We sell joint modules through robotics dealers to labs and small robot builders, and they keep asking for a small limb joint for humanoids: one closed cylinder with motor, gearing, position sensing and driver inside. Limb shells already exist for a 60 mm body, so the outside diameter is fixed. Keep it under 65 mm long and 600 g. It has to give 8 N m continuously and 25 N m for two seconds, reach 2,100 deg/s unloaded at 48 V, and hold 2.7 kg on a level 0.3 m arm. Customers' control code assumes 16:1. The output face must also take 250 N sideways. Backlash should stay under half a degree, and the joint must know its angle at switch-on without moving or a battery. It may go limp without power. It works indoors, inside a shell.

The moving limb part fits with six M3 screws on a 28.5 mm circle and three 3 mm dowels on a 26 mm circle, each dowel midway between two screws. The fixed part uses six M3 on a 53 mm circle and two opposite 3 mm dowels on the same circle, each 15 degrees from a screw. The moving face should stand at least 0.5 mm proud so that flat limb plates don't rub. Supply is 24 to 48 V, 300 W at 48 V, with RS-485, on XT30 (2+2) plugs, and joints are chained one to the next. Dealers do the repairs, so they must be able to swap the electronics with hand tools.

Plan on 5,000 a year. With the dealer's margin on top, I need a factory cost below 250 euros. We're a turning and gear-cutting shop: we can't grind tooth flanks and we don't wind motors.

**Design reasoning**

**Sixteen to one in 65 mm**

The arm sets the continuous load: 2.7 kg x 9.81 x 0.3 m = 7.9 N m, just inside the 8 N m rating. The 25 N m peak sizes the teeth, pins and keys. At 2,100 deg/s the output turns at 350 rpm, so the motor turns at 5,600 rpm.

With two gear stages at about 96% each, the motor must give 8 / (16 x 0.92) = 0.54 N m continuously and 1.70 N m at peak. A bought frameless set with a 50 mm stator and a 14 mm stack is rated at 0.55 and 1.75 N m. It leaves 5 mm of housing wall inside 60 mm. The torque margin is thin, and too thin for an arm with weight of its own; a longer stack costs length.

A single planetary stage would be simplest, but it can't hold three planets. For a sun of diameter s, 16:1 needs planets of 7s on a radius of 4s. Their centres then stand 6.9s apart, less than one planet's diameter. Two stages of 4:1 do it, each with a ring of three times the sun's teeth.

Putting both stages in front of the motor is the obvious layout. The input stage ends 33.6 mm behind the front face, where the coils now start at 23.5 mm, so the joint would grow by 10 mm to about 66 mm. I put the input stage inside the hollow rotor instead. The magnet sleeve has a 30 mm bore, and a fixed aluminium cup 29.2 mm across reaches into it and holds a ring gear of 26 mm outside diameter. That leaves room for module 0.3, with 24, 24 and 72 teeth. The output stage has the full housing bore and gets module 0.7 with 18, 18 and 54 teeth. Both are 7 mm wide at the planets.

**Where the 25 N m goes**

The output planets run on a 26 mm circle, so each pin carries 25,000 / (3 x 13) = 640 N. If the flange alone held the 4 mm pins, the load would act 3.9 mm outside a hole with about 4 mm of grip. The pressure at the hole's mouth would pass 300 MPa, which cast aluminium won't take. So a steel back plate, screwed and dowelled to three posts on the flange, holds the far ends. The input pins carry about 300 N each and are held at both ends too. All six planets run on needle cages, which the 92% depends on.

The flange is both output face and carrier. Milling its three face pockets from bar would take long on every piece. At 5,000 a year and this cost aim, I cast it in A356 in a permanent mould and machine the faces that fit. The pockets have 3 degrees of draft and stand in front of the posts. They bring the depth of metal there from 19.3 mm down to 12.9 mm, close to the 11.6 mm at the planet bays. The face stands 0.8 mm proud of the fixed ring.

For the output bearing, a pair of 40 x 52 x 7 ball bearings would add 9 mm and bring the length to 65.3 mm before any space between them. One crossed-roller bearing, 40 x 51 x 5, takes side load, thrust and tilt. The 250 N acts 8.3 mm in front of its middle, a tilt of 2.1 N m. A lock ring on an M39 x 0.5 thread clamps the inner ring. The front ring clamps the outer one through a selected shim, and the same clamp holds the output ring gear's collar against the barrel's shoulder.

That ring gear takes three quarters of the output torque, 18.8 N m, on three 2 mm key pins: 260 N each. Between barrel and front ring, two 2 mm dowels share the full 25 N m at 450 N each, or 143 MPa in shear.

Hardening would distort the thin ring gears, and we can't grind the flanks afterwards. They are therefore broached from 42CrMo4 as sold, at about 30 HRC, and stay as cut. Suns and planets are small; they are hobbed from 16MnCr5 and thinly case hardened, and only bores, faces and shanks are ground. I estimate about 730 MPa on the ring gear flanks at peak and 410 at rated. That is the gearing's weak spot, and the life test has to settle it.

Steel housings would be easy to turn. But the five aluminium housing pieces come to about 166 g, and in steel they would weigh 480 g and break the 600 g limit. They are turned from 6061-T6.

**Keeping a 0.35 mm air gap**

The rotor is 35.8 mm in a 36.5 mm stator bore and runs in two 8 x 16 x 4 bearings. The front one sits in the partition that carries the cup, the rear one in the rear plate. The barrel centres both pieces from seats bored in one chucking. The partition is 0.03 mm oversize and shrinks in; warming the barrel by 60 K opens its 50 mm bore by 0.07 mm. A wave washer preloads the bearings with about 11 N.

**Angle at switch-on, and the wiring**

One sensor on the motor can't tell which of its 16 turns it is in. I add a ring magnet with 9 pole pairs on the back plate and a sensor beside it. As 9 and 16 share no factor, the two readings agree only once per output turn. An electrical-steel screen stands between this sensor and the motor.

The output sensor's flat cable runs back through a groove in the barrel, in a sleeve that keeps the stator's glue off it. Nothing crosses the turning joint, so no cable twists.

The driver is one round board at the rear. At 48 V the supply current is 300 / 48 = 6.3 A. The six MOSFETs are 100 V parts, for margin above 48 V, and give their heat to the rear cover through a pad squeezed to 1.4 mm. Two sockets in parallel let the joints chain. The motor's three pins plug into the board as it goes on. To change it, a dealer takes out four cover screws, unplugs the flat cable, takes out three board screws and pulls.

**Putting it together**

The output ring gear slides into the barrel from the front, and its keys go in from the rear. The partition follows from the rear, already carrying the screen, input ring gear and sensor board. Then come cable sleeve, stator, rotor, rear plate, driver board and cover. From the front I turn the input carrier into mesh, then the complete flange with its bearing, and close with the front ring. The limb's screws may enter that ring by 4.5 mm at most, or they reach the bearing shim.

**Against the brief**

- Diameter 60 mm, length 56.3 mm: met for the body. The bus plugs stand out sideways beyond the 60 mm, so the buyer must tell us whether the shells leave room for them.
- Mass: met by calculation. The budget is 510 g, and my sum by groups is nearer 530 g.
- Ratio 4 x 4 = 16:1, six M3 on 28.5 mm with three dowels on 26 mm, six M3 with two dowels on 53 mm, all at the angles asked, face 0.8 mm proud against 0.5: met.
- 8 and 25 N m: to be tested. The motor's ratings give 8.1 and 25.8 N m at 92%, so a small loss of efficiency uses up the margin.
- 2.7 kg on the level arm: missed with a real arm. The arm's own weight comes off the 2.7 kg, and 8.10 - 7.95 = 0.15 N m is enough only for an arm of 0.1 kg with its weight at half length. The motor needs a longer stack, to be sized from the arm's weight, which the buyer must tell us, and bought with fewer turns a coil, as the added length alone would lower its top speed; 8.7 mm of length and about 70 g are free for it, but it will cost more.
- 2,100 deg/s unloaded: to be tested with the bought winding.
- 250 N sideways: to be tested.
- Backlash: to be tested. As drawn, the output stage gives (0.04 + 0.01) / 13 rad, or 13 arcmin. The input stage gives (0.03 + 0.01) / 7.35 rad divided by 4, or 5 arcmin. The total is 18 against 30 allowed; play at the output ring gear's keys can add about 4.
- Angle at switch-on: not shown yet. The 9 and 16 count gives it if the output reading errs by less than 360 / (2 x 9 x 16) = 1.25 degrees, gear play included; sensor accuracy is to be tested.
- RS-485 and chained plugs: missed for more than two joints at full power, as the sockets are rated at 15 A. A third brings the first plug to 19 A, which can burn it. The driver board must cut off any lasting current above 15 A at either socket, to be tested with a chain of three joints, and room for that has to be found. RS-485 runs through both sockets and is to be tested on the same chain.
- 24 to 48 V, and the heat at 300 W: to be tested.
- Electronics swapped with hand tools: met for the driver board, though both sensors must then be calibrated again. For the output sensor's board it is to be tested, as the gearing must first be drawn out from the front.
- Factory cost: not costed, so the 250 euros aren't shown. The cast flange, unhardened ring gears, unground flanks and bought motor set serve it. All pieces and the assembly must be priced at 5,000 a year, with the stronger motor, before release.

I accept two more trade-offs. There is no brake, as the brief allows. The 0.4 mm gap round the flange has no seal, and the notches and socket windows are open, so the module relies on the limb's shell against dust. One more point stays open. There is no braking resistor: above 58 V the driver shorts the winding, so braking without a supply heats the motor. The current, torque and heat of that short at 5,600 rpm have to be worked out, and a resistor added if the motor or gears can't bear them.

The model that follows has neither the cut-off at the sockets nor the stronger motor. Both hold up its release.

design.py (build123d, millimetres) builds the pieces and their assembly, and ends with product, the parts list, where each made piece names the folder of its shop programs. Its other words: bodies: what moves as one, the first standing still; joins: how the copies of a body hold; joints: a tree, each at 0 in the pose drawn; flexible: thin and springy; couples: gears, screws, belts and cables; cables: drawn only; order: each copy with the way it comes from, and how far; show: about six seconds of the product at work; stands: false if it is held, hung or bolted down; mounted: what a wall, door or bench holds; planet: wheels on a carrier; part_of: the larger machine; yearly: how many are made in a year; spec: the ratings, loads, sizes and flows of such a product; drives: what moves each axis; tools: tool points with their payload; tolerances: datums, sizes and fits that matter, by piece. Part 1 of 2:

FILE: design.py
"""Robot joint actuator: frameless motor, two planetary stages (16:1), two encoders and the driver in one 60 mm cylinder."""

from math import acos, cos, degrees, pi, radians, sin, tan
from typing import NamedTuple

from build123d import *


# Each piece turns about its own z axis, with its front face at z = 0 and its body below.
# A name that ends in _at is a depth behind the face of the front ring.

# Housing
OUTER_D = 60
HOUSING_TURN = 13.7
BARREL_AT, REAR_PLATE_AT, COVER_AT, END_AT = 5.7, 38.5, 43, 55.5
EDGE, LEAD_IN = 0.2, 0.3
RIM_PCD, RIM_SCREWS, NOTCH_W = 56, 6, 5
M2, M2_CLEAR, RIM_THREAD_DEPTH = 2, 2.4, 5.5
PITCH = {1.6: 0.35, 2: 0.4, 2.5: 0.45, 3: 0.5}
DOWEL_D, DOWEL_DEPTH, DOWEL_PCD = 2, 3.5, 55.6
RING_HOLE_ANGLE, RING_SLOT_ANGLE, REAR_DOWEL_ANGLE = 45, 225, 105
FRONT_DOWEL_ANGLES = RING_HOLE_ANGLE, RING_SLOT_ANGLE
REGISTER_D, REGISTER_AT = 52, 36.8  # centres the rear plate; bored in one chucking with the partition's seat

# Front ring
RING_BORE, RING_EDGE, RING_NOTCH_DEPTH = 38, 0.4, 3.7
M3, MOUNT_DOWEL_D, RING_MOUTH_D = 3, 3, 3.6
RING_PCD, MOUNT_THREADS, MOUNT_THREAD_ANGLE, RING_DOWEL_ANGLE = 53, 6, 30, 135  # the limb's screws go 4.5 deep at most
RING_RECESS_D, RING_RECESS_AT, RING_DOWEL_DEPTH = 47, 2, 4
RING_SLOT_W, RING_SLOT_L = 2.02, 2.4  # the barrel's second dowel stands in a radial slot, so the distance between the two is free

# Output bearing: crossed roller 40 x 51 x 5
MAIN_BORE, MAIN_D, MAIN_W, MAIN_AT = 40, 51, 5, 5
MAIN_INNER_D, MAIN_OUTER_BORE = 44.2, 46.8
SHIM = (47.2, 50.8, 0.2)  # chosen from 0.1 to 0.4, so that the front ring nips the outer race by 0.02 as it seats

# Output flange
FLANGE_AT, FLANGE_D, FLANGE_BORE, FLANGE_EDGE = -0.8, 37.2, 10, 0.4
FLANGE_PCD, FLANGE_DOWEL_PCD = 28.5, 26
FLANGE_THREAD_DEPTH, FLANGE_DOWEL_DEPTH = 6, 5.5
POCKET_IN, POCKET_OUT, POCKET_DEPTH, POCKET_CORNER, POCKET_FILLET = 6.6, 17.1, 6.4, 2.2, 0.8
POCKET_HALF_W, POCKET_SPREAD, POCKET_DRAFT = 2.5, 15, 3
EJECTOR_D, EJECTOR_PCD, EJECTOR_DEPTH = 3, 26.2, 0.3
LOCK_THREAD, LOCK_PITCH, LOCK_THREAD_AT, RELIEF_D, RELIEF_W, SEAT_AT = 39, 0.5, 2.2, 38, 1.1, 5.2
SHOULDER_D, SHOULDER_END_AT, SHOULDER_FILLET, FLANGE_BACK_AT = 43, 12, 0.2, 10.8
POST_IN_D, POST_OUT_D, BAY_D = 17, 33, 15.2
POST_PCD, POST_SCREW, POST_SCREW_ANGLE, POST_THREAD_DEPTH = 25, 2.5, -14, 6.4
POST_DOWEL_D, POST_DOWEL_L, POST_DOWEL_ANGLE, POST_DOWEL_DEPTH = 3, 8, 11, 6.2

# Centre bearing 694ZZ: pressed on the output sun, and free to slide in the flange, so that the first carrier floats by 0.2
CENTRE_BORE, CENTRE_D, CENTRE_W, CENTRE_AT = 4, 11, 4, 3.2
CENTRE_INNER_D, CENTRE_OUTER_BORE, SHIELD_T = 6, 9.7, 0.2
CENTRE_SEAT_D = 11.01  # G6

# Lock ring
LOCK_D, LOCK_W, LOCK_SLOTS, LOCK_SLOT_W, LOCK_SLOT_DEPTH, LOCK_SLOT_L = 44, 2.6, 4, 4, 1.2, 1

# Both gear stages; sun and planets have as many teeth, and the ring three times that
PLANETS, RING_RATIO, PRESSURE_ANGLE = 3, 3, 20
STAGE_RATIO = 1 + RING_RATIO
DEDENDUM, RING_ADDENDUM, TOOTH_LEAD_IN = 1.25, 0.75, 0.7  # in modules
PRESS, PIN_PRESS, GLUE = 0.03, 0.015, 0.04
SLIP, SLIP_BAND = 0.02, [-0.005, 0.012]  # the ring gears slide closely in their H6 seats
MAIN_PRESS, BEARING_PRESS = 0.01, 0.005  # k5 seats
NEEDLE_PLAY = 0.01  # a G6 bore round a pin of tolerance 0 / -0.002
PLATE_PLAY, PIN_POSITION = 0.03, 0.02  # the back plate slips over pins and dowels: its play takes up the scatter of both hole patterns

# Output stage
OUT_M, OUT_Z, OUT_BACKLASH, PLANET_ANGLE = 0.7, 18, 0.02, 60
OUT_PCD = FLANGE_DOWEL_PCD  # the planet pins stand behind the dowel holes; the teeth are shifted to suit
OUT_PLANET_AT, OUT_PLANET_W, OUT_NEEDLE_D = 11.15, 7, 1.5  # needle cage K4x7x7
OUT_PIN_D, OUT_PIN_L, OUT_PIN_AT, OUT_PIN_HOLE_DEPTH = 4, 13.8, 6.6, 4.5
WASHER_T, OUT_WASHER_D = 0.3, 10
OUT_RING_D, OUT_RING_END_AT, COLLAR_D, COLLAR_W, COLLAR_RECESS = 48, 18.4, 50.5, 2, 0.5
SHOULDER_ROOM_D, OUT_RING_TEETH_AT = 43.8, 12.3
KEY_D, KEY_GROOVE_W, KEY_L, KEY_PCD, KEY_ANGLE, KEYS, KEY_AT, KEY_PLAY = 2, 2.04, 10, 47.8, 60, 3, 12.3, 0.2
OUT_SUN_AT, STUB_COLLAR_D, HEX_AF, HEX_PLAY = 11.1, 5.4, 8, 0.03
SUN_BORE, HEX_BLANK_D, HEX_LEAD, SUN_FILLET = 2, 9.1, 0.3, 0.5
BACK_PLATE_AT, BACK_PLATE_T, BACK_PLATE_D, BACK_PLATE_LIP, BACK_PLATE_BORE = 18.5, 2.5, 34, 0.8, 15
PIN_STOP_DEPTH, PIN_STOP_BORE = 2.2, 2.9  # a shoulder in the back plate keeps each planet pin from walking out
POST_SCREW_CLEAR, POST_SCREW_HEAD, POST_SCREW_L, HEAD_SINK = 2.9, 5.6, 8, 0.1
RING_MAGNET_BORE, RING_MAGNET_D, RING_MAGNET_W = 32, 37, 1.5
RING_MAGNET_SEAT_D = 31.7  # the brittle ring is centred in a jig on 0.15 of silicone adhesive, which gives as the plate warms

# Input stage, nested in the rotor
IN_M, IN_Z, IN_BACKLASH = 0.3, 24, 0.015
IN_PCD = 14.7  # the planets' teeth are shifted out, which leaves a rim of 1.3 tooth depths round the needles
CARRIER_AT, CARRIER_T, CARRIER_D, CARRIER_PLATE_AT, CARRIER_PLATE_T = 21.4, 3, 21, 31.9, 1.5
SUN_ROOM_D, CARRIER_PLATE_BORE, IN_BAY_D = 10, 8.6, 9
CARRIER_DOWEL_PCD, CARRIER_DOWEL_DEPTH, DOWEL_L = 16, 5.2, 6
CARRIER_DOWEL_ANGLES = 60, 180, 305  # one is set off, so that the plate goes on only as it was reamed with its carrier
IN_PIN_D, IN_PIN_L, IN_WASHER, PIN_SETBACK = 3, 11.8, (3, 6, 0.2), 0.1  # each pin is captive between a tooth of the output sun and the thrust washer
IN_PLANET_AT, IN_PLANET_W, IN_NEEDLE_D, IN_PLANET_EDGE = 24.65, 7, 1, 0.1  # needle cage K3x5x7
IN_RING_AT, IN_RING_D = 22.6, 26
IN_KEY_D, IN_KEY_L, IN_KEY_AT, IN_KEYS = 1.5, 4, 22.7, 2
THRUST_AT, THRUST_WASHER = 33.6, (12, 26, 0.5)
IN_SUN_AT, IN_SHANK_D, IN_SHANK_L = 24.7, 5, 8.4
SHANK_RELIEF_D, SHANK_GRIP_AT, SHANK_HOLE_POINT = 5.1, 38.4, 0.9  # the shank grips under the hub only, so the front journal doesn't swell

# Partition; it slides onto the key pins in the warmed barrel, which then shrinks on it
PARTITION_AT, PARTITION_T, PARTITION_D, SHRINK_FIT = 21.3, 1.7, 50, 0.03  # tight in the barrel's H6 seat
COIL_ROOM_D, CUP_D, CUP_END_AT, BOSS_D = 47.4, 29.2, 35.3, 19.6

# Frameless motor
STATOR_AT, STACK, STATOR_D, STATOR_BORE, YOKE_BORE = 25.7, 14, 50, 36.5, 46.6
STACK_PLAY = 0.3  # a stack may be one lamination long
SLOTS, TOOTH_W, SHOE_T, SLOT_OPENING = 18, 2.6, 0.8, 1.6
COIL_IN, COIL_OUT, COIL_W_IN, COIL_W_OUT, END_TURN = 19.15, 22.8, 6.3, 7.5, 2.2
POLES, ROTOR_D, SLEEVE_D, SLEEVE_BORE, MAGNET_ARC = 16, 35.8, 33.3, 30, 19
STATOR_KEY_PCD, STATOR_KEY_ANGLE, STATOR_KEY_AT = 50.2, 340, 32.7  # the keyway lies behind a tooth
TERMINAL_PCD, PHASE_ANGLES, THERMISTOR_ANGLE = 42, (80, 60, 40), 280
TERMINAL_W, TERMINAL_H, PHASE_PIN_D, PHASE_PIN_L = 3.6, 2.3, 2, 8.3
THERMISTOR_SIZE, THERMISTOR_PITCH, THERMISTOR_PIN_D, THERMISTOR_PIN_L = (4.6, 2.6), 2, 0.5, 3.8

# Rotor on two 618/8 bearings
ROTOR_BEARING = (8, 16, 4)
ROTOR_INNER_D, ROTOR_OUTER_BORE = 10.6, 13.6
REAR_BEARING_AT = 42.7
HUB_AT, HUB_WEB_AT, HUB_BACK_AT, HUB_END_AT = 35.8, 38.5, 40.1, 41.7
HUB_INSIDE_D, HUB_LIP_D, HUB_BOSS_D, HUB_BORE = 28, 31.6, 15, 10
HUB_HOLES, HUB_HOLE_D, HUB_HOLE_PCD = 6, 4.5, 21.5
SHAFT_COLLAR_D, SHAFT_COLLAR_END_AT, ABUTMENT_D = 11.6, 42.4, 10
DISC_MAGNET_D, DISC_MAGNET_T, DISC_MAGNET_AT = 6, 2.5, 44.7
WAVE_BORE, WAVE_D, WAVE_T, WAVES, WAVE_FREE, WAVE_FITTED = 13.4, 15.8, 0.2, 3, 1.2, 0.75  # 11 N

# Rear plate
PLATE_NOTCH_W, PLATE_NOTCH_DEPTH = 5.6, 3
PILOT_AT, PILOT_D, PILOT_BORE = 37, 51.99, 50.3  # close in the barrel's H6 register, clear of the stator
PLATE_DOWEL_HOLE_D = 2.1  # the pilot centres the plate and the dowel only clocks it
PLATE_FLOOR_AT, CHANNEL_AT, CHANNEL_IN_D, PLATE_BACK_AT, SPIGOT_D = 40.8, 42.4, 31, 43.6, 50.6
PLATE_BOSS_D, PLATE_BOSS_AT, PLATE_THROAT_D = 28, 48.1, 13
BOARD_POST_IN_D, BOARD_SCREW_PCD, BOARD_SCREW_ANGLES, BOARD_THREAD_DEPTH = 21.5, 24.2, (0, 120, 240), 4.2
POST_GAP_PCD, POST_GAP_W, POST_GAP_ANGLE = 26, 6, 23
TERMINAL_WINDOW_W, SLOT_W, THERMISTOR_SLOT_L, CABLE_SLOT_L, CABLE_SLOT_R = 4, 3, 5, 6, 24.8

# Rear cover
COVER_ROUND, WINDOW_W, WINDOW_DEPTH, SOCKET_ANGLES = 3, 15.5, 6.2, (150, 330)
COVER_BORE, COVER_FLOOR_AT, COVER_FILLET = 50.64, 53, 2
COVER_SCREW_PCD, COVER_SCREW_ANGLES, M2_CLOSE, COUNTERBORE_D, COUNTERBORE_DEPTH = 54.4, (30, 90, 210, 270), 2.2, 4.2, 3

# Driver board; its x axis points at the first socket and its top looks to the rear
BOARD_AT, BOARD_T, BOARD_D, BOARD_HOLE_D = 49, 1.6, 49.6, 2.2
SOCKET_W, SOCKET_L, SOCKET_H, SOCKET_MOUTH = 13.7, 12, 5.2, 28.8  # AMASS XT30PW(2+2)-M
SOCKET_POWER_PINS, SOCKET_SIGNAL_PINS = ((-4.2, 0), (0.8, 0)), ((4.6, -1), (4.6, 1))
SOCKET_PIN_R, SOCKET_PIN_D, SOCKET_HOLE_D = 18.5, 1.6, 1.9
PHASE_SOCKET_D, PHASE_SOCKET_H, PHASE_TAIL_D, PHASE_HOLE_D = 3.6, 3.6, 2.8, 3
THERMISTOR_SOCKET_SIZE, THERMISTOR_HOLE_D = (2, 4, 4.3), 0.8
FET_SIZE = (5.15, 6.15, 1)  # TDSON-8
BRIDGE_X, BRIDGE_Y, FET_OFFSET = (11.6, 0, -11.6), 13.4, 2.9
FET_SPOTS = [(x + side, BRIDGE_Y) for x in BRIDGE_X for side in (FET_OFFSET, -FET_OFFSET)]
PAD_SIZE = (34, 5.5, 2)  # the cover squeezes it to 1.4
ZIF_SIZE, ZIF_MOUTH = (7.1, 5.6, 2), 22.2  # Hirose FH12-6S-0.5SH

# Output encoder board and its flat cable; angles on the board count from the cable
CABLE_ANGLE, SENSOR_IN, SENSOR_OUT, SENSOR_FROM, SENSOR_ARC, SENSOR_T = 225, 18, 23.7, -26, 90, 0.8
CHIP_R, CHIP_ANGLE = 20.45, 26
SENSOR_SCREW, SENSOR_HOLE_D, SENSOR_SCREW_PCD, SENSOR_SCREW_ANGLES = 1.6, 1.8, 42.2, (-18, 56)
SENSOR_ZIF_SIZE, SENSOR_ZIF_MOUTH = (5, 3.8, 1), 22.7  # Hirose FH34SRJ-6S-0.5SH
RECESS_W, UNDERCUT_FROM, UNDERCUT_ARC, UNDERCUT_DEPTH = 6, -2, 42, 0.4  # keeps the board's lower copper off the partition
SCREEN_ARC, SCREEN_W, SCREEN_T = 24, 5.6, 0.5  # soft iron between the sensor and the motor
FLAT_CABLE_T, FLAT_CABLE_R, CABLE_WAY_W, CABLE_WAY_R, CABLE_WAY_CORNER = 0.3, 24.1, 5, 22.6, 1
CABLE_GROOVE_R, CABLE_GROOVE_L, CABLE_GROOVE_ROUND = 26.1, 8, 4
CABLE_SLEEVE_AT, CABLE_SLEEVE_W, CABLE_SLEEVE_H, CABLE_SLEEVE_T = 25.2, 4.6, 0.9, 0.15

# Sizes that follow from the others
SHIM_AT, MAIN_END_AT = MAIN_AT - SHIM[2], MAIN_AT + MAIN_W
COLLAR_END_AT = MAIN_END_AT + COLLAR_W
RELIEF_AT = SEAT_AT - RELIEF_W
CENTRE_END_AT = CENTRE_AT + CENTRE_W
OUT_PLANET_BORE = OUT_PIN_D + 2 * OUT_NEEDLE_D + NEEDLE_PLAY
IN_PLANET_BORE = IN_PIN_D + 2 * IN_NEEDLE_D + NEEDLE_PLAY
BACK_PLATE_END_AT = BACK_PLATE_AT + BACK_PLATE_T
WEB_END_AT = PARTITION_AT + PARTITION_T
FRONT_BEARING_AT = THRUST_AT + THRUST_WASHER[2]
BOSS_END_AT = FRONT_BEARING_AT + ROTOR_BEARING[2]
SHANK_HOLE_AT = FRONT_BEARING_AT + IN_SHANK_L + 0.6
STATOR_END_AT = STATOR_AT + STACK
STACK_ROOM_AT = STATOR_END_AT + STACK_PLAY
CARRIER_END_AT = CARRIER_AT + CARRIER_T
CARRIER_PLATE_END_AT = CARRIER_PLATE_AT + CARRIER_PLATE_T
SHAFT_END_AT = REAR_BEARING_AT + ROTOR_BEARING[2]
SEAT_END_AT = SHAFT_END_AT + WAVE_FITTED
BOARD_TOP_AT = BOARD_AT + BOARD_T
CABLE_SLEEVE_R = CABLE_GROOVE_R - CABLE_SLEEVE_H / 2
DOWN, FLIP = (Align.CENTER, Align.CENTER, Align.MAX), Rot(180, 0, 0)


def polar(radius, angle):
    return radius * cos(radians(angle)), radius * sin(radians(angle))


def spread(count, first=0):
    return [first + 360 * k / count for k in range(count)]


def on_circle(pcd, angles, z=0):
    """Places on a pitch circle, each with its x axis pointing outward."""
    return [Location((*polar(pcd / 2, a), z), a) for a in angles]


def from_behind(pcd, angles, z):
    return [spot * FLIP for spot in on_circle(pcd, angles, z)]


def dowel_hole(d, depth=None):
    """A reamed hole with a lead-in, at the current locations."""
    CounterSinkHole(d / 2, d / 2 + EDGE, depth, 90)


def tapped_hole(d, depth=None):
    """A thread with a chamfered mouth; a blind one is drilled two pitches deeper."""
    CounterSinkHole(d / 2, d / 2 + EDGE, depth, 90)
    if depth:
        Hole((d - PITCH[d]) / 2, depth + 2 * PITCH[d])


def circles(builder, d):
    """The round edges of that diameter, from the rear to the front."""
    return builder.edges().filter_by(GeomType.CIRCLE).filter_by(lambda edge: abs(2 * edge.radius - d) < 1e-6).sort_by(Axis.Z)


def half_section(corners, front=0):
    """The sketch of a turned piece, from corners (diameter, depth), with a chamfer or a negative corner radius as a third size."""
    with BuildSketch(Plane.XZ) as sketch:
        with BuildLine():
            Polyline(*[(d / 2, front - depth) for d, depth, *_ in corners], close=True)
        make_face()
        for d, depth, *size in corners:
            if size:
                corner = sketch.vertices().sort_by_distance((d / 2, front - depth))[0]
                chamfer(corner, size[0]) if size[0] > 0 else fillet(corner, -size[0])
    return sketch.sketch


def notch_sketch(z, width=NOTCH_W):
    """Screw-head notches that open to the rim."""
    with BuildSketch(Plane.XY.offset(z)) as sketch:
        with Locations(*on_circle(RIM_PCD - NOTCH_W + 2 * width, spread(RIM_SCREWS))):
            SlotCenterToCenter(width, width)
    return sketch.sketch


def arc_slot_sketch(z, radius, start, arc, width):
    """A round-ended slot that follows a circle about the axis."""
    with BuildSketch(Plane.XY.offset(z)) as sketch:
        with BuildLine(mode=Mode.PRIVATE):
            middle = CenterArc((0, 0), radius, start, arc)
        SlotArc(middle, width)
    return sketch.sketch


def cross_slot_sketch(z, radius, angle, length, width):
    """A straight round-ended slot, square to the radius."""
    with BuildSketch(Plane.XY.offset(z)) as sketch:
        with Locations(*on_circle(2 * radius, [angle])):
            SlotOverall(length, width, rotation=90)
    return sketch.sketch


def involute(angle):
    return tan(angle) - angle


class Gear(NamedTuple):
    """Involute teeth. For a ring gear the sizes are those of its opening, and the backlash is negative."""
    module: float
    teeth: int
    shift: float
    backlash: float

    def radius(self, modules):
        """The radius so many modules outside the middle of the teeth."""
        return self.module * (self.teeth / 2 + self.shift + modules)

    def lead_in(self):
        """The chamfer on the ends of the teeth, which lets them slide into mesh."""
        return round(TOOTH_LEAD_IN * self.module, 1)

    def base(self):
        return self.module * self.teeth / 2 * cos(radians(PRESSURE_ANGLE))

    def flank(self, low, high, shares):
        """Points (radius, angle from the middle of the tooth) between two radii."""
        pressure = radians(PRESSURE_ANGLE)
        at_base = (pi / 2 + 2 * self.shift * tan(pressure) - self.backlash / self.module) / self.teeth + involute(pressure)
        return [(r, degrees(at_base - involute(acos(min(self.base() / r, 1))))) for r in (low + (high - low) * share for share in shares)]


def stage(module, teeth, pin_pcd, backlash, sun_share):
    """Sun, planet and ring of one stage, shifted so that the planets run on that circle; the sun takes its share of the shift."""
    pressure = radians(PRESSURE_ANGLE)
    working = acos(2 * module * teeth * cos(pressure) / pin_pcd)
    shift = (involute(working) - involute(pressure)) * teeth / tan(pressure)
    sun, planet = round(sun_share * shift, 3), round((1 - sun_share) * shift, 3)
    return Gear(module, teeth, sun, backlash), Gear(module, teeth, planet, backlash), Gear(module, RING_RATIO * teeth, sun + 2 * planet, -backlash)


OUT_SUN, OUT_PLANET, OUT_RING = stage(OUT_M, OUT_Z, OUT_PCD, OUT_BACKLASH, 0.5)
IN_SUN, IN_PLANET, IN_RING = stage(IN_M, IN_Z, IN_PCD, IN_BACKLASH, 0)


def gear_sketch(gear, z=0):
    """A spur gear with round roots and a tooth on +x."""
    tip, root, step = gear.radius(1), gear.radius(-DEDENDUM), 360 / gear.teeth
    foot = max(gear.base(), gear.radius(-1))
    side = gear.flank(foot, tip, (0, 0.1, 0.35, 0.65, 1))
    with BuildSketch(Plane.XY.offset(z)) as sketch:
        with BuildLine():
            for a in spread(gear.teeth):
                Spline(*[polar(r, a - half) for r, half in side])
                ThreePointArc(polar(tip, a - side[-1][1]), polar(tip, a), polar(tip, a + side[-1][1]))
                Spline(*[polar(r, a + half) for r, half in side[::-1]])
                ThreePointArc(polar(foot, a + side[0][1]), polar(root, a + step / 2), polar(foot, a + step - side[0][1]))
        make_face()
    return sketch.sketch


def lead_in_sketch(gear, depth, way=1, front=0):
    """What the lead-in takes off the tips of a gear's teeth, at its front (1) or rear (-1) face."""
    size, tip = gear.lead_in(), 2 * gear.radius(1)
    return half_section([(tip - 4 * size, depth - way * size), (tip + 2 * size, depth - way * size), (tip + 2 * size, depth + 2 * way * size)], front)


def ring_mouth(gear, depth):
    """The corners of a ring gear's lead-in, from inside its tips out to its front face."""
    size, tip = gear.lead_in(), 2 * gear.radius(-RING_ADDENDUM)
    return [(tip - 2 * size, depth + 2 * size), (tip + 2 * size, depth)]


def ring_gear_sketch(gear):
    """The opening of a ring gear, with a tooth on +x."""
    side, step = gear.flank(gear.radius(-RING_ADDENDUM), gear.radius(DEDENDUM), (0, 0.5, 1)), 360 / gear.teeth
    (tip, wide), (root, narrow) = side[0], side[-1]
    with BuildSketch() as sketch:
        with BuildLine():
            for a in spread(gear.teeth, step / 2):
                ThreePointArc(*[polar(r, a - half) for r, half in side])
                Line(polar(root, a - narrow), polar(root, a + narrow))
                ThreePointArc(*[polar(r, a + half) for r, half in side[::-1]])
                ThreePointArc(polar(tip, a + wide), polar(tip, a + step / 2), polar(tip, a + step - wide))
        make_face()
    return sketch.sketch


def key_groove_sketch(z, pcd, width, angles):
    """Round-bottomed grooves for key pins, open to the outside."""
    with BuildSketch(Plane.XY.offset(z)) as sketch:
        with Locations(*on_circle(pcd + 2 * width, angles)):
            SlotCenterToCenter(2 * width, width)
    return sketch.sketch


def dowel_slot_sketch(z):
    with BuildSketch(Plane.XY.offset(z)) as sketch:
        with Locations(*on_circle(DOWEL_PCD, [RING_SLOT_ANGLE])):
            SlotOverall(RING_SLOT_L, RING_SLOT_W)
    return sketch.sketch


def make_front_ring():
    with BuildPart() as ring:
        revolve(half_section([
            (RING_BORE, 0, EDGE), (OUTER_D, 0, RING_EDGE), (OUTER_D, BARREL_AT, EDGE), (MAIN_D, BARREL_AT, LEAD_IN), (MAIN_D, SHIM_AT),
            (RING_RECESS_D, SHIM_AT), (RING_RECESS_D, RING_RECESS_AT), (RING_BORE, RING_RECESS_AT, EDGE)]), Axis.Z)
        extrude(notch_sketch(0), -RING_NOTCH_DEPTH, mode=Mode.SUBTRACT)
        extrude(notch_sketch(-EDGE), 2 * EDGE, taper=-45, mode=Mode.SUBTRACT)
        with Locations(*on_circle(RIM_PCD, spread(RIM_SCREWS))):
            Hole(M2_CLEAR / 2)
        with Locations(*on_circle(RING_PCD, spread(MOUNT_THREADS, MOUNT_THREAD_ANGLE))):
            CounterSinkHole(M3 / 2, RING_MOUTH_D / 2, counter_sink_angle=90)
        with Locations(*on_circle(RING_PCD, spread(2, RING_DOWEL_ANGLE))):
            dowel_hole(MOUNT_DOWEL_D, RING_DOWEL_DEPTH)
        with Locations(*from_behind(DOWEL_PCD, [RING_HOLE_ANGLE], -BARREL_AT)):
            dowel_hole(DOWEL_D, DOWEL_DEPTH)
        extrude(dowel_slot_sketch(-BARREL_AT), DOWEL_DEPTH, mode=Mode.SUBTRACT)
        extrude(dowel_slot_sketch(EDGE - BARREL_AT), -2 * EDGE, taper=-45, mode=Mode.SUBTRACT)
    return ring.part


def make_barrel():
    z = lambda depth: BARREL_AT - depth
    rear = z(REAR_PLATE_AT)
    with BuildPart() as barrel:
        revolve(half_section([
            (MAIN_D, BARREL_AT, LEAD_IN), (OUTER_D, BARREL_AT, EDGE), (OUTER_D, REAR_PLATE_AT, LEAD_IN), (REGISTER_D, REAR_PLATE_AT, EDGE), (REGISTER_D, REGISTER_AT),
            (STATOR_D + GLUE, REGISTER_AT, LEAD_IN), (STATOR_D + GLUE, STATOR_AT), (PARTITION_D, STATOR_AT - LEAD_IN), (PARTITION_D, PARTITION_AT),
            (OUT_RING_D, PARTITION_AT), (OUT_RING_D, COLLAR_END_AT, LEAD_IN), (MAIN_D, COLLAR_END_AT)], BARREL_AT), Axis.Z)
        with Locations(*on_circle(KEY_PCD, spread(KEYS, KEY_ANGLE))):
            Hole(KEY_D / 2)
        with Locations(*from_behind(STATOR_KEY_PCD, [STATOR_KEY_ANGLE], rear)):
            Hole(IN_KEY_D / 2, REAR_PLATE_AT - STATOR_KEY_AT)
        groove = cross_slot_sketch(rear, CABLE_GROOVE_R - CABLE_GROOVE_ROUND / 2, CABLE_ANGLE, CABLE_GROOVE_L, CABLE_GROOVE_ROUND)
        extrude(groove, REAR_PLATE_AT - PARTITION_AT, mode=Mode.SUBTRACT)
        with Locations(*on_circle(RIM_PCD, spread(RIM_SCREWS)), *from_behind(RIM_PCD, spread(RIM_SCREWS), rear)):
            tapped_hole(M2, RIM_THREAD_DEPTH)
        with Locations(*on_circle(DOWEL_PCD, FRONT_DOWEL_ANGLES), *from_behind(DOWEL_PCD, [REAR_DOWEL_ANGLE], rear)):
            dowel_hole(DOWEL_D, DOWEL_DEPTH)
    return barrel.part


def terminal_sketch(z, width):
    return arc_slot_sketch(z, TERMINAL_PCD / 2, min(PHASE_ANGLES), max(PHASE_ANGLES) - min(PHASE_ANGLES), width)


def make_rear_plate():
    z, gap = lambda depth: REAR_PLATE_AT - depth, 360 / len(BOARD_SCREW_ANGLES) - 2 * POST_GAP_ANGLE
    with BuildPart() as plate:
        revolve(half_section([
            (PILOT_BORE, PILOT_AT), (PILOT_D, PILOT_AT, LEAD_IN), (PILOT_D, REAR_PLATE_AT), (OUTER_D, REAR_PLATE_AT, LEAD_IN), (OUTER_D, COVER_AT, EDGE), (SPIGOT_D, COVER_AT),
            (SPIGOT_D, PLATE_BACK_AT, EDGE), (PLATE_BOSS_D, PLATE_BACK_AT), (PLATE_BOSS_D, BOARD_AT), (BOARD_POST_IN_D, BOARD_AT),
            (BOARD_POST_IN_D, PLATE_BOSS_AT), (PLATE_THROAT_D, PLATE_BOSS_AT), (PLATE_THROAT_D, SEAT_END_AT), (ROTOR_BEARING[1], SEAT_END_AT),
            (ROTOR_BEARING[1], PLATE_FLOOR_AT, LEAD_IN), (CHANNEL_IN_D, PLATE_FLOOR_AT), (CHANNEL_IN_D, CHANNEL_AT), (COIL_ROOM_D, CHANNEL_AT),
            (COIL_ROOM_D, STACK_ROOM_AT), (PILOT_BORE, STACK_ROOM_AT)], REAR_PLATE_AT), Axis.Z)
        for angle in BOARD_SCREW_ANGLES:
            extrude(arc_slot_sketch(z(BOARD_AT), POST_GAP_PCD / 2, angle + POST_GAP_ANGLE, gap, POST_GAP_W), BOARD_AT - PLATE_BACK_AT, dir=(0, 0, 1), mode=Mode.SUBTRACT)
        extrude(notch_sketch(z(COVER_AT), PLATE_NOTCH_W), PLATE_NOTCH_DEPTH, mode=Mode.SUBTRACT)
        with Locations(*on_circle(RIM_PCD, spread(RIM_SCREWS))):
            Hole(M2_CLEAR / 2)
        with Locations(*from_behind(COVER_SCREW_PCD, COVER_SCREW_ANGLES, z(COVER_AT))):
            tapped_hole(M2)
        with Locations(*on_circle(DOWEL_PCD, [REAR_DOWEL_ANGLE])):
            dowel_hole(PLATE_DOWEL_HOLE_D)
        with Locations(*from_behind(BOARD_SCREW_PCD, BOARD_SCREW_ANGLES, z(BOARD_AT))):
            tapped_hole(M2, BOARD_THREAD_DEPTH)
        for window in (terminal_sketch(z(PILOT_AT), TERMINAL_WINDOW_W), cross_slot_sketch(z(PILOT_AT), TERMINAL_PCD / 2, THERMISTOR_ANGLE, THERMISTOR_SLOT_L, SLOT_W),
                       cross_slot_sketch(z(PILOT_AT), CABLE_SLOT_R, CABLE_ANGLE, CABLE_SLOT_L, SLOT_W)):
            extrude(window, PLATE_BACK_AT - PILOT_AT, dir=(0, 0, -1), mode=Mode.SUBTRACT)
    return plate.part


def make_rear_cover():
    length, floor = END_AT - COVER_AT, COVER_FLOOR_AT - COVER_AT
    with BuildPart() as cover:
        revolve(half_section([
            (COVER_BORE, COVER_AT, EDGE), (OUTER_D, COVER_AT, EDGE), (OUTER_D, END_AT), (0, END_AT), (0, COVER_FLOOR_AT), (COVER_BORE, COVER_FLOOR_AT)], COVER_AT), Axis.Z)
        fillet(cover.edges().filter_by(GeomType.CIRCLE).filter_by_position(Axis.Z, -length, -length), COVER_ROUND)
        fillet(cover.edges().filter_by(GeomType.CIRCLE).filter_by_position(Axis.Z, -floor, -floor), COVER_FILLET)
        with Locations(*on_circle(COVER_BORE, SOCKET_ANGLES)):
            Box(SOCKET_L, WINDOW_W, WINDOW_DEPTH, align=DOWN, mode=Mode.SUBTRACT)
        with Locations(*from_behind(COVER_SCREW_PCD, COVER_SCREW_ANGLES, -length)):
            CounterBoreHole(M2_CLOSE / 2, COUNTERBORE_D / 2, COUNTERBORE_DEPTH)
        with Locations(*on_circle(DOWEL_PCD, [REAR_DOWEL_ANGLE])):
            dowel_hole(DOWEL_D, DOWEL_DEPTH)
    return cover.part


def pocket_sketch(depth):
    """The outline of the cast pocket on +x, at a depth below the flange's face."""
    inset = depth * tan(radians(POCKET_DRAFT))
    near, far = POCKET_IN + inset, POCKET_OUT + 1
    half = lambda x: POCKET_HALF_W + (x - POCKET_IN) * tan(radians(POCKET_SPREAD)) - inset / cos(radians(POCKET_SPREAD))
    with BuildSketch(Plane.XY.offset(-depth)) as sketch:
        Polygon((near, -half(near)), (far, -half(far)), (far, half(far)), (near, half(near)), align=None)
        Circle(POCKET_OUT - inset, mode=Mode.INTERSECT)
        fillet(sketch.vertices(), POCKET_CORNER - inset)
    return sketch.sketch


def pocket_core(above=0):
    """The room of one cast pocket, with the mark of its ejector pin."""
    with BuildPart() as core:
        loft([pocket_sketch(-above), pocket_sketch(POCKET_DEPTH)], ruled=True)
        fillet(core.edges().group_by(Axis.Z)[0], POCKET_FILLET)
        with Locations((EJECTOR_PCD / 2, 0, -POCKET_DEPTH)):
            Cylinder(EJECTOR_D / 2, EJECTOR_DEPTH, align=DOWN)
    return core.part


def make_output_flange():
    z, core = lambda depth: FLANGE_AT - depth, pocket_core(1)
    seat = MAIN_BORE + MAIN_PRESS
    with BuildPart() as flange:
        revolve(half_section([
            (FLANGE_BORE, FLANGE_AT, EDGE), (FLANGE_D, FLANGE_AT, FLANGE_EDGE), (FLANGE_D, LOCK_THREAD_AT), (LOCK_THREAD, LOCK_THREAD_AT, FLANGE_EDGE),
            (LOCK_THREAD, RELIEF_AT), (RELIEF_D, RELIEF_AT), (RELIEF_D, SEAT_AT), (seat, SEAT_AT, LEAD_IN), (seat, MAIN_END_AT, -SHOULDER_FILLET),
            (SHOULDER_D, MAIN_END_AT), (SHOULDER_D, SHOULDER_END_AT), (POST_OUT_D, SHOULDER_END_AT), (POST_OUT_D, BACK_PLATE_AT), (POST_IN_D, BACK_PLATE_AT),
            (POST_IN_D, FLANGE_BACK_AT), (CENTRE_SEAT_D, FLANGE_BACK_AT, LEAD_IN), (CENTRE_SEAT_D, CENTRE_AT), (FLANGE_BORE, CENTRE_AT)], FLANGE_AT), Axis.Z)
        with PolarLocations(0, PLANETS):
            add(core, mode=Mode.SUBTRACT)
        with Locations(*on_circle(OUT_PCD, spread(PLANETS, PLANET_ANGLE), z(FLANGE_BACK_AT))):
            Cylinder(BAY_D / 2, BACK_PLATE_AT - FLANGE_BACK_AT, align=DOWN, mode=Mode.SUBTRACT)
        with Locations(*from_behind(OUT_PCD, spread(PLANETS, PLANET_ANGLE), z(FLANGE_BACK_AT))):
            dowel_hole(OUT_PIN_D - PIN_PRESS, OUT_PIN_HOLE_DEPTH)
        with Locations(*from_behind(POST_PCD, spread(PLANETS, POST_SCREW_ANGLE), z(BACK_PLATE_AT))):
            tapped_hole(POST_SCREW, POST_THREAD_DEPTH)
        with Locations(*from_behind(POST_PCD, spread(PLANETS, POST_DOWEL_ANGLE), z(BACK_PLATE_AT))):
            dowel_hole(POST_DOWEL_D - PIN_PRESS, POST_DOWEL_DEPTH)
        with Locations(*on_circle(FLANGE_PCD, spread(MOUNT_THREADS, MOUNT_THREAD_ANGLE))):
            tapped_hole(M3, FLANGE_THREAD_DEPTH)
        with Locations(*on_circle(FLANGE_DOWEL_PCD, spread(PLANETS, PLANET_ANGLE))):
            dowel_hole(MOUNT_DOWEL_D, FLANGE_DOWEL_DEPTH)
    return flange.part


def make_lock_ring():
    with BuildPart() as ring:
        revolve(half_section([(LOCK_THREAD, 0), (LOCK_D, 0, EDGE), (LOCK_D, LOCK_W, EDGE), (LOCK_THREAD, LOCK_W)]), Axis.Z)
        with Locations(*on_circle(LOCK_D + LOCK_SLOT_W - 2 * LOCK_SLOT_DEPTH, spread(LOCK_SLOTS))):
            Hole(LOCK_SLOT_W / 2, LOCK_SLOT_L)
    return ring.part


def make_back_plate():
    lip = BACK_PLATE_T - BACK_PLATE_LIP
    with BuildPart() as plate:
        revolve(half_section([
            (BACK_PLATE_BORE, 0, LEAD_IN), (RING_MAGNET_SEAT_D, 0, EDGE), (RING_MAGNET_SEAT_D, lip), (BACK_PLATE_D, lip),
            (BACK_PLATE_D, BACK_PLATE_T), (BACK_PLATE_BORE, BACK_PLATE_T, LEAD_IN)]), Axis.Z)
        with Locations(*on_circle(OUT_PCD, spread(PLANETS, PLANET_ANGLE))):
            dowel_hole(OUT_PIN_D + PLATE_PLAY, PIN_STOP_DEPTH)
            Hole(PIN_STOP_BORE / 2)
        with Locations(*on_circle(POST_PCD, spread(PLANETS, POST_DOWEL_ANGLE))):
            dowel_hole(POST_DOWEL_D + PLATE_PLAY)
        with Locations(*from_behind(POST_PCD, spread(PLANETS, POST_SCREW_ANGLE), -BACK_PLATE_T)):
            CounterSinkHole(POST_SCREW_CLEAR / 2, POST_SCREW_HEAD / 2 + HEAD_SINK, counter_sink_angle=90)
    return plate.part


def make_output_ring_gear():
    length, teeth, seat = OUT_RING_END_AT - MAIN_END_AT, OUT_RING_TEETH_AT - MAIN_END_AT, OUT_RING_D - SLIP
    mouth = ring_mouth(OUT_RING, teeth)
    with BuildPart() as gear:
        revolve(half_section([
            *mouth, (SHOULDER_ROOM_D, teeth), (SHOULDER_ROOM_D, COLLAR_RECESS), (MAIN_OUTER_BORE, COLLAR_RECESS), (MAIN_OUTER_BORE, 0), (COLLAR_D, 0, EDGE),
            (COLLAR_D, COLLAR_W, EDGE), (seat, COLLAR_W), (seat, length, LEAD_IN), (mouth[0][0], length)]), Axis.Z)
        extrude(ring_gear_sketch(OUT_RING), -length, mode=Mode.SUBTRACT)
        extrude(key_groove_sketch(-length, KEY_PCD, KEY_GROOVE_W, spread(KEYS, KEY_ANGLE)), OUT_RING_END_AT - KEY_AT + KEY_PLAY, mode=Mode.SUBTRACT)
    return gear.part


def make_input_ring_gear():
    length, seat, mouth = THRUST_AT - IN_RING_AT, IN_RING_D - SLIP, ring_mouth(IN_RING, 0)
    with BuildPart() as gear:
        revolve(half_section([*mouth, (seat, 0, EDGE), (seat, length, LEAD_IN), (mouth[0][0], length)]), Axis.Z)
        extrude(ring_gear_sketch(IN_RING), -length, mode=Mode.SUBTRACT)
        extrude(key_groove_sketch(0, IN_RING_D, IN_KEY_D, spread(IN_KEYS)), IN_RING_AT - IN_KEY_AT - IN_KEY_L - KEY_PLAY, mode=Mode.SUBTRACT)
    return gear.part


def planet(teeth, width, bore, edge):
    with BuildPart() as gear:
        extrude(gear_sketch(teeth), -width)
        for depth, way in ((0, 1), (width, -1)):
            revolve(lead_in_sketch(teeth, depth, way), Axis.Z, mode=Mode.SUBTRACT)
        Hole(bore / 2)
        chamfer(circles(gear, bore), edge)
    return gear.part


def make_output_planet():
    return planet(OUT_PLANET, OUT_PLANET_W, OUT_PLANET_BORE, EDGE)


def make_input_planet():
    return planet(IN_PLANET, IN_PLANET_W, IN_PLANET_BORE, IN_PLANET_EDGE)


def make_output_sun():
    z, stub = lambda depth: CENTRE_AT - depth, CENTRE_BORE + BEARING_PRESS
    with BuildPart() as flat:
        Box(HEX_AF, HEX_AF, 2 * CARRIER_T, align=(Align.MIN, Align.CENTER, Align.MAX))
        fillet(flat.edges().filter_by(Axis.Y), SUN_FILLET)
    with BuildPart() as sun:
        revolve(half_section([
            (0, CENTRE_AT), (stub, CENTRE_AT, LEAD_IN), (stub, CENTRE_END_AT), (STUB_COLLAR_D, CENTRE_END_AT), (STUB_COLLAR_D, OUT_SUN_AT), (0, OUT_SUN_AT)], CENTRE_AT), Axis.Z)
        extrude(gear_sketch(OUT_SUN, z(OUT_SUN_AT)), OUT_SUN_AT - CARRIER_AT)
        revolve(lead_in_sketch(OUT_SUN, OUT_SUN_AT, front=CENTRE_AT), Axis.Z, mode=Mode.SUBTRACT)
        revolve(half_section([(0, CARRIER_AT), (HEX_BLANK_D, CARRIER_AT), (HEX_BLANK_D, CARRIER_END_AT, HEX_LEAD), (0, CARRIER_END_AT)], CENTRE_AT), Axis.Z)
        fillet([circles(sun, STUB_COLLAR_D)[0], circles(sun, HEX_BLANK_D)[-1]], SUN_FILLET)
        with PolarLocations((HEX_AF - HEX_PLAY) / 2, 6):
            with Locations((0, 0, z(CARRIER_AT))):
                add(flat.part, mode=Mode.SUBTRACT)
        CounterSinkHole(SUN_BORE / 2, SUN_BORE / 2 + EDGE, counter_sink_angle=90)
    return sun.part


def make_input_sun():
    width = FRONT_BEARING_AT - IN_SUN_AT
    with BuildPart() as sun:
        extrude(gear_sketch(IN_SUN), -width)
        revolve(lead_in_sketch(IN_SUN, 0), Axis.Z, mode=Mode.SUBTRACT)
        with Locations((0, 0, -width)):
            Cylinder((IN_SHANK_D + PRESS) / 2, IN_SHANK_L, align=DOWN)
        chamfer(sun.edges().group_by(Axis.Z)[0], LEAD_IN)
    return sun.part


def make_input_carrier():
    length = CARRIER_PLATE_AT - CARRIER_AT
    with BuildPart() as carrier:
        revolve(half_section([(0, 0), (CARRIER_D, 0, EDGE), (CARRIER_D, length, EDGE), (SUN_ROOM_D, length), (SUN_ROOM_D, CARRIER_T), (0, CARRIER_T)]), Axis.Z)
        CounterSinkHole(HEX_AF / 2 - EDGE, HEX_BLANK_D / 2 + SUN_FILLET, counter_sink_angle=90)
        with BuildSketch():
            RegularPolygon(HEX_AF / 2, 6, major_radius=False, rotation=30)
        extrude(amount=-CARRIER_T, mode=Mode.SUBTRACT)
        with Locations(*on_circle(IN_PCD, spread(PLANETS), -CARRIER_T)):
            Cylinder(IN_BAY_D / 2, length, align=DOWN, mode=Mode.SUBTRACT)
        with Locations(*from_behind(IN_PCD, spread(PLANETS), -CARRIER_T)):
            dowel_hole(IN_PIN_D - PIN_PRESS)
        with Locations(*from_behind(CARRIER_DOWEL_PCD, CARRIER_DOWEL_ANGLES, -length)):
            dowel_hole(DOWEL_D, CARRIER_DOWEL_DEPTH)
    return carrier.part


def make_carrier_plate():
    """Holds the far ends of the input planets' pins, and is dowelled to the carrier's posts; the two are reamed together and stay a pair."""
    with BuildPart() as plate:
        revolve(half_section([(CARRIER_PLATE_BORE, 0), (CARRIER_D, 0), (CARRIER_D, CARRIER_PLATE_T, LEAD_IN), (CARRIER_PLATE_BORE, CARRIER_PLATE_T, LEAD_IN)]), Axis.Z)
        with Locations(*on_circle(IN_PCD, spread(PLANETS))):
            dowel_hole(IN_PIN_D - PIN_PRESS)
        with Locations(*on_circle(CARRIER_DOWEL_PCD, CARRIER_DOWEL_ANGLES)):
            dowel_hole(DOWEL_D)
    return plate.part


def screen_sketch(z, angle, width):
    return arc_slot_sketch(z, CHIP_R, angle - SCREEN_ARC / 2, SCREEN_ARC, width)


def make_partition():
    z, rim = lambda depth: PARTITION_AT - depth, PARTITION_D + SHRINK_FIT
    with BuildPart() as partition:
        revolve(half_section([
            (IN_RING_D, PARTITION_AT, LEAD_IN), (rim, PARTITION_AT, LEAD_IN), (rim, STATOR_AT, EDGE), (COIL_ROOM_D, STATOR_AT), (COIL_ROOM_D, WEB_END_AT),
            (CUP_D, WEB_END_AT), (CUP_D, CUP_END_AT, LEAD_IN), (BOSS_D, CUP_END_AT), (BOSS_D, BOSS_END_AT, LEAD_IN), (ROTOR_BEARING[1], BOSS_END_AT, LEAD_IN),
            (ROTOR_BEARING[1], FRONT_BEARING_AT), (IN_RING_D, FRONT_BEARING_AT)], PARTITION_AT), Axis.Z)
        extrude(key_groove_sketch(0, KEY_PCD, KEY_GROOVE_W, spread(KEYS, KEY_ANGLE)), z(KEY_AT + KEY_L + KEY_PLAY), mode=Mode.SUBTRACT)
        with Locations(*on_circle(IN_RING_D, spread(IN_KEYS))):
            Hole(IN_KEY_D / 2, IN_KEY_AT + IN_KEY_L - PARTITION_AT)
        with Locations(*on_circle(SENSOR_SCREW_PCD, [CABLE_ANGLE + a for a in SENSOR_SCREW_ANGLES])):
            Hole(SENSOR_SCREW / 2)
        extrude(cable_way_sketch(CABLE_ANGLE), z(STATOR_AT), mode=Mode.SUBTRACT)
        extrude(arc_slot_sketch(0, CHIP_R, CABLE_ANGLE + UNDERCUT_FROM, UNDERCUT_ARC, RECESS_W), UNDERCUT_DEPTH, dir=(0, 0, -1), mode=Mode.SUBTRACT)
        extrude(screen_sketch(z(WEB_END_AT), CABLE_ANGLE + CHIP_ANGLE, RECESS_W), SCREEN_T, dir=(0, 0, 1), mode=Mode.SUBTRACT)
    return partition.part


def make_encoder_screen():
    with BuildPart() as screen:
        extrude(screen_sketch(0, 0, SCREEN_W), SCREEN_T, dir=(0, 0, 1))
    return screen.part


def cable_way_sketch(angle):
    """The notch in a rim that lets the flat cable by."""
    with BuildSketch() as sketch:
        with Locations(*on_circle(2 * CABLE_WAY_R + CABLE_WAY_W, [angle])):
            RectangleRounded(CABLE_WAY_W, CABLE_WAY_W, CABLE_WAY_CORNER)
    return sketch.sketch


def make_rotor_shaft():
    journal, magnet = ROTOR_BEARING[0] + BEARING_PRESS, DISC_MAGNET_D + GLUE
    with BuildPart() as shaft:
        revolve(half_section([
            (0, SHANK_HOLE_AT + SHANK_HOLE_POINT), (IN_SHANK_D, SHANK_HOLE_AT), (IN_SHANK_D, SHANK_GRIP_AT), (SHANK_RELIEF_D, SHANK_GRIP_AT),
            (SHANK_RELIEF_D, FRONT_BEARING_AT, EDGE), (journal, FRONT_BEARING_AT, LEAD_IN), (journal, BOSS_END_AT),
            (HUB_BORE + PRESS, BOSS_END_AT, EDGE), (HUB_BORE + PRESS, HUB_END_AT), (SHAFT_COLLAR_D, HUB_END_AT), (SHAFT_COLLAR_D, SHAFT_COLLAR_END_AT),
            (ABUTMENT_D, SHAFT_COLLAR_END_AT), (ABUTMENT_D, REAR_BEARING_AT), (journal, REAR_BEARING_AT), (journal, SHAFT_END_AT, LEAD_IN),
            (magnet, SHAFT_END_AT, EDGE), (magnet, DISC_MAGNET_AT), (0, DISC_MAGNET_AT)], FRONT_BEARING_AT), Axis.Z)
    return shaft.part


def make_rotor_hub():
    with BuildPart() as hub:
        revolve(half_section([
            (HUB_INSIDE_D, HUB_AT), (SLEEVE_BORE - GLUE, HUB_AT, LEAD_IN), (SLEEVE_BORE - GLUE, STATOR_END_AT), (HUB_LIP_D, STATOR_END_AT), (HUB_LIP_D, HUB_BACK_AT),
            (HUB_BOSS_D, HUB_BACK_AT), (HUB_BOSS_D, HUB_END_AT, EDGE), (HUB_BORE, HUB_END_AT, LEAD_IN), (HUB_BORE, HUB_WEB_AT, EDGE), (HUB_INSIDE_D, HUB_WEB_AT)], HUB_AT), Axis.Z)
        with PolarLocations(HUB_HOLE_PCD / 2, HUB_HOLES):
            Hole(HUB_HOLE_D / 2)
    return hub.part

def on_board(angle):
    """A housing angle as it lies on the driver board, which is seen from the rear."""
    return SOCKET_ANGLES[0] - angle


def make_driver_board():
    with BuildPart() as board:
        with BuildSketch():
            Circle(BOARD_D / 2)
            add(cable_way_sketch(on_board(CABLE_ANGLE)), mode=Mode.SUBTRACT)
            with Locations(*on_circle(BOARD_SCREW_PCD, map(on_board, BOARD_SCREW_ANGLES))):
                Circle(BOARD_HOLE_D / 2, mode=Mode.SUBTRACT)
            with Locations(*on_circle(TERMINAL_PCD, map(on_board, PHASE_ANGLES))):
                Circle(PHASE_HOLE_D / 2, mode=Mode.SUBTRACT)
            with Locations(*on_circle(TERMINAL_PCD, [on_board(THERMISTOR_ANGLE)])):
                with GridLocations(0, THERMISTOR_PITCH, 1, 2):
                    Circle(THERMISTOR_HOLE_D / 2, mode=Mode.SUBTRACT)
            with PolarLocations(SOCKET_PIN_R, len(SOCKET_ANGLES)):
                with Locations(*[(0, y) for y, _ in SOCKET_POWER_PINS]):
                    Circle(SOCKET_HOLE_D / 2, mode=Mode.SUBTRACT)
        extrude(amount=BOARD_T)
    return board.part


def make_encoder_board():
    with BuildPart() as board:
        with BuildSketch():
            with BuildLine():
                inner = CenterArc((0, 0), SENSOR_IN, SENSOR_FROM, SENSOR_ARC)
                outer = CenterArc((0, 0), SENSOR_OUT, SENSOR_FROM, SENSOR_ARC)
                Line(inner @ 0, outer @ 0)
                Line(inner @ 1, outer @ 1)
            make_face()
            add(cable_way_sketch(0), mode=Mode.SUBTRACT)
            with Locations(*on_circle(SENSOR_SCREW_PCD, SENSOR_SCREW_ANGLES)):
                Circle(SENSOR_HOLE_D / 2, mode=Mode.SUBTRACT)
        extrude(amount=SENSOR_T)
    return board.part


# Bought parts


def make_stator_core():
    with BuildPart() as core:
        with BuildSketch():
            Circle(STATOR_D / 2)
            Circle(YOKE_BORE / 2, mode=Mode.SUBTRACT)
            Circle(STATOR_BORE / 2 + SHOE_T)
            with PolarLocations(STATOR_BORE / 2, SLOTS, 180 / SLOTS):
                Rectangle(4 * SHOE_T, SLOT_OPENING, mode=Mode.SUBTRACT)
            with PolarLocations((STATOR_BORE + YOKE_BORE) / 4, SLOTS):
                Rectangle((YOKE_BORE - STATOR_BORE) / 2 + SHOE_T, TOOTH_W)
            Circle(STATOR_BORE / 2, mode=Mode.SUBTRACT)
            with Locations(*on_circle(STATOR_KEY_PCD, [STATOR_KEY_ANGLE])):
                Circle(IN_KEY_D / 2, mode=Mode.SUBTRACT)
        extrude(amount=-STACK)
    return core.part


def make_coil():
    with BuildPart() as coil:
        for radius, width in ((COIL_IN, COIL_W_IN), (COIL_OUT, COIL_W_OUT)):
            with BuildSketch(Plane.YZ.offset(radius)):
                with Locations((0, -STACK / 2)):
                    RectangleRounded(width, STACK + 2 * END_TURN, END_TURN)
        loft()
        Box(STATOR_D, TOOTH_W, STACK, align=DOWN, mode=Mode.SUBTRACT)
    return coil.part


def make_terminal_block():
    """The stator's plug: it carries the three phase pins, to which the winding is welded."""
    with BuildPart() as block:
        extrude(terminal_sketch(0, TERMINAL_W), TERMINAL_H, dir=(0, 0, -1))
        chamfer(block.edges().group_by(Axis.Z)[0], LEAD_IN)
        with Locations(*on_circle(TERMINAL_PCD, PHASE_ANGLES)):
            Hole(PHASE_PIN_D / 2)
    return block.part


def make_phase_socket():
    """A sprung receptacle for one phase pin; it hangs under z = 0, with its tail in the board. The spring is left out"""
    with BuildPart() as socket:
        revolve(half_section([
            (PHASE_PIN_D, -BOARD_T), (PHASE_TAIL_D, -BOARD_T), (PHASE_TAIL_D, 0), (PHASE_SOCKET_D, 0), (PHASE_SOCKET_D, PHASE_SOCKET_H), (PHASE_PIN_D, PHASE_SOCKET_H, 0.5)]), Axis.Z)
    return socket.part


def make_thermistor():
    """A bead potted in a two-pin plug, which sits on the winding."""
    with BuildPart() as thermistor:
        extrude(cross_slot_sketch(0, 0, 0, *THERMISTOR_SIZE), -TERMINAL_H)
        chamfer(thermistor.edges().group_by(Axis.Z)[-1], LEAD_IN)
        with GridLocations(0, THERMISTOR_PITCH, 1, 2):
            Cylinder(THERMISTOR_PIN_D / 2, TERMINAL_H + THERMISTOR_PIN_L, align=DOWN)
    return thermistor.part


def make_thermistor_socket():
    """It hangs under z = 0, with its tails in the board."""
    height = THERMISTOR_SOCKET_SIZE[2]
    with BuildPart() as socket:
        Box(*THERMISTOR_SOCKET_SIZE, align=DOWN)
        with GridLocations(0, THERMISTOR_PITCH, 1, 2):
            Cylinder(THERMISTOR_PIN_D / 2, BOARD_T + 0.6, align=(Align.CENTER, Align.CENTER, Align.MIN))
            with Locations(Pos(0, 0, -height) * FLIP):
                CounterSinkHole(THERMISTOR_PIN_D / 2, THERMISTOR_PIN_D / 2 + 0.5, height - 0.5, 90)
    return socket.part


def make_rotor_magnet():
    with BuildPart() as magnet:
        revolve(half_section([(SLEEVE_D, 0), (ROTOR_D, 0), (ROTOR_D, STACK), (SLEEVE_D, STACK)]), Axis.Z, MAGNET_ARC)
    return magnet.part


def make_ring(bore, outside, width):
    with BuildPart() as ring:
        Cylinder(outside / 2, width, align=DOWN)
        Hole(bore / 2)
    return ring.part


def make_inner_race(bore, outside, width):
    with BuildPart() as race:
        revolve(half_section([(bore, 0, EDGE), (outside, 0), (outside, width), (bore, width, EDGE)], width), Axis.Z)
    return race.part


def make_outer_race(inner_d, bore, outside, width, recess=0.3):
    """The outer ring, with the rolling elements as one recessed band"""
    with BuildPart() as race:
        revolve(half_section([
            (inner_d + 0.1, recess), (bore, recess), (bore, 0), (outside, 0, EDGE), (outside, width, EDGE), (bore, width), (bore, width - recess), (inner_d + 0.1, width - recess)], width), Axis.Z)
    return race.part


def make_needle_cage(pin, needle, width):
    with BuildPart() as cage:
        Cylinder(pin / 2 + 0.8 * needle, width - 0.2, align=DOWN)
        Hole(pin / 2 + 0.2 * needle)
        with Locations((0, 0, -1)):
            with PolarLocations((pin + needle) / 2 + NEEDLE_PLAY / 4, 8):
                Cylinder(needle / 2, width - 2.2, align=DOWN)
    return cage.part


def make_pin(d, length):
    with BuildPart() as pin:
        Cylinder(d / 2, length, align=(Align.CENTER, Align.CENTER, Align.MIN))
        chamfer(pin.edges().filter_by(GeomType.CIRCLE), d / 10)
    return pin.part


def make_wave_washer():
    """At its free height, about z = 0."""
    with BuildPart() as washer:
        with BuildLine(mode=Mode.PRIVATE):
            rims = [Spline(*[(*polar(d / 2, a), (WAVE_FREE - WAVE_T) / 2 * cos(radians(WAVES * a)) - WAVE_T / 2) for a in spread(8 * WAVES)], periodic=True)
                    for d in (WAVE_BORE, WAVE_D)]
        extrude(Face.make_surface_from_curves(*[rim.edge() for rim in rims]), WAVE_T, dir=(0, 0, 1))
    return washer.part


def make_disc_magnet():
    with BuildPart() as magnet:
        Cylinder(DISC_MAGNET_D / 2, DISC_MAGNET_T, align=DOWN)
        chamfer(magnet.edges().filter_by(GeomType.CIRCLE), EDGE)
    return magnet.part


def make_cap_screw(length, d=M2, head=3.8, key=1.5):
    """ISO 4762."""
    with BuildPart() as screw:
        revolve(half_section([(0, -d), (head, -d, d / 10), (head, 0), (d, 0), (d, length, d / 8), (0, length)]), Axis.Z)
        with BuildSketch(Plane.XY.offset(d)):
            RegularPolygon(key / 2, 6, major_radius=False)
        extrude(amount=-0.55 * d, mode=Mode.SUBTRACT)
    return screw.part


def make_countersunk_screw(length, d=POST_SCREW, head=POST_SCREW_HEAD, key=1.5):
    """ISO 10642."""
    with BuildPart() as screw:
        revolve(half_section([(0, 0), (head, 0), (d, (head - d) / 2), (d, length, d / 10), (0, length)]), Axis.Z)
        with BuildSketch():
            RegularPolygon(key / 2, 6, major_radius=False)
        extrude(amount=-1.1, mode=Mode.SUBTRACT)
    return screw.part


def make_pan_screw(length, d):
    """ISO 7045."""
    with BuildPart() as screw:
        revolve(half_section([(0, -0.8 * d), (2 * d, -0.8 * d, 0.4 * d), (2 * d, 0), (d, 0), (d, length, d / 8), (0, length)]), Axis.Z)
        with BuildSketch(Plane.XY.offset(0.8 * d)):
            Rectangle(d, d / 4)
            Rectangle(d / 4, d)
        extrude(amount=-d / 2, mode=Mode.SUBTRACT)
    return screw.part
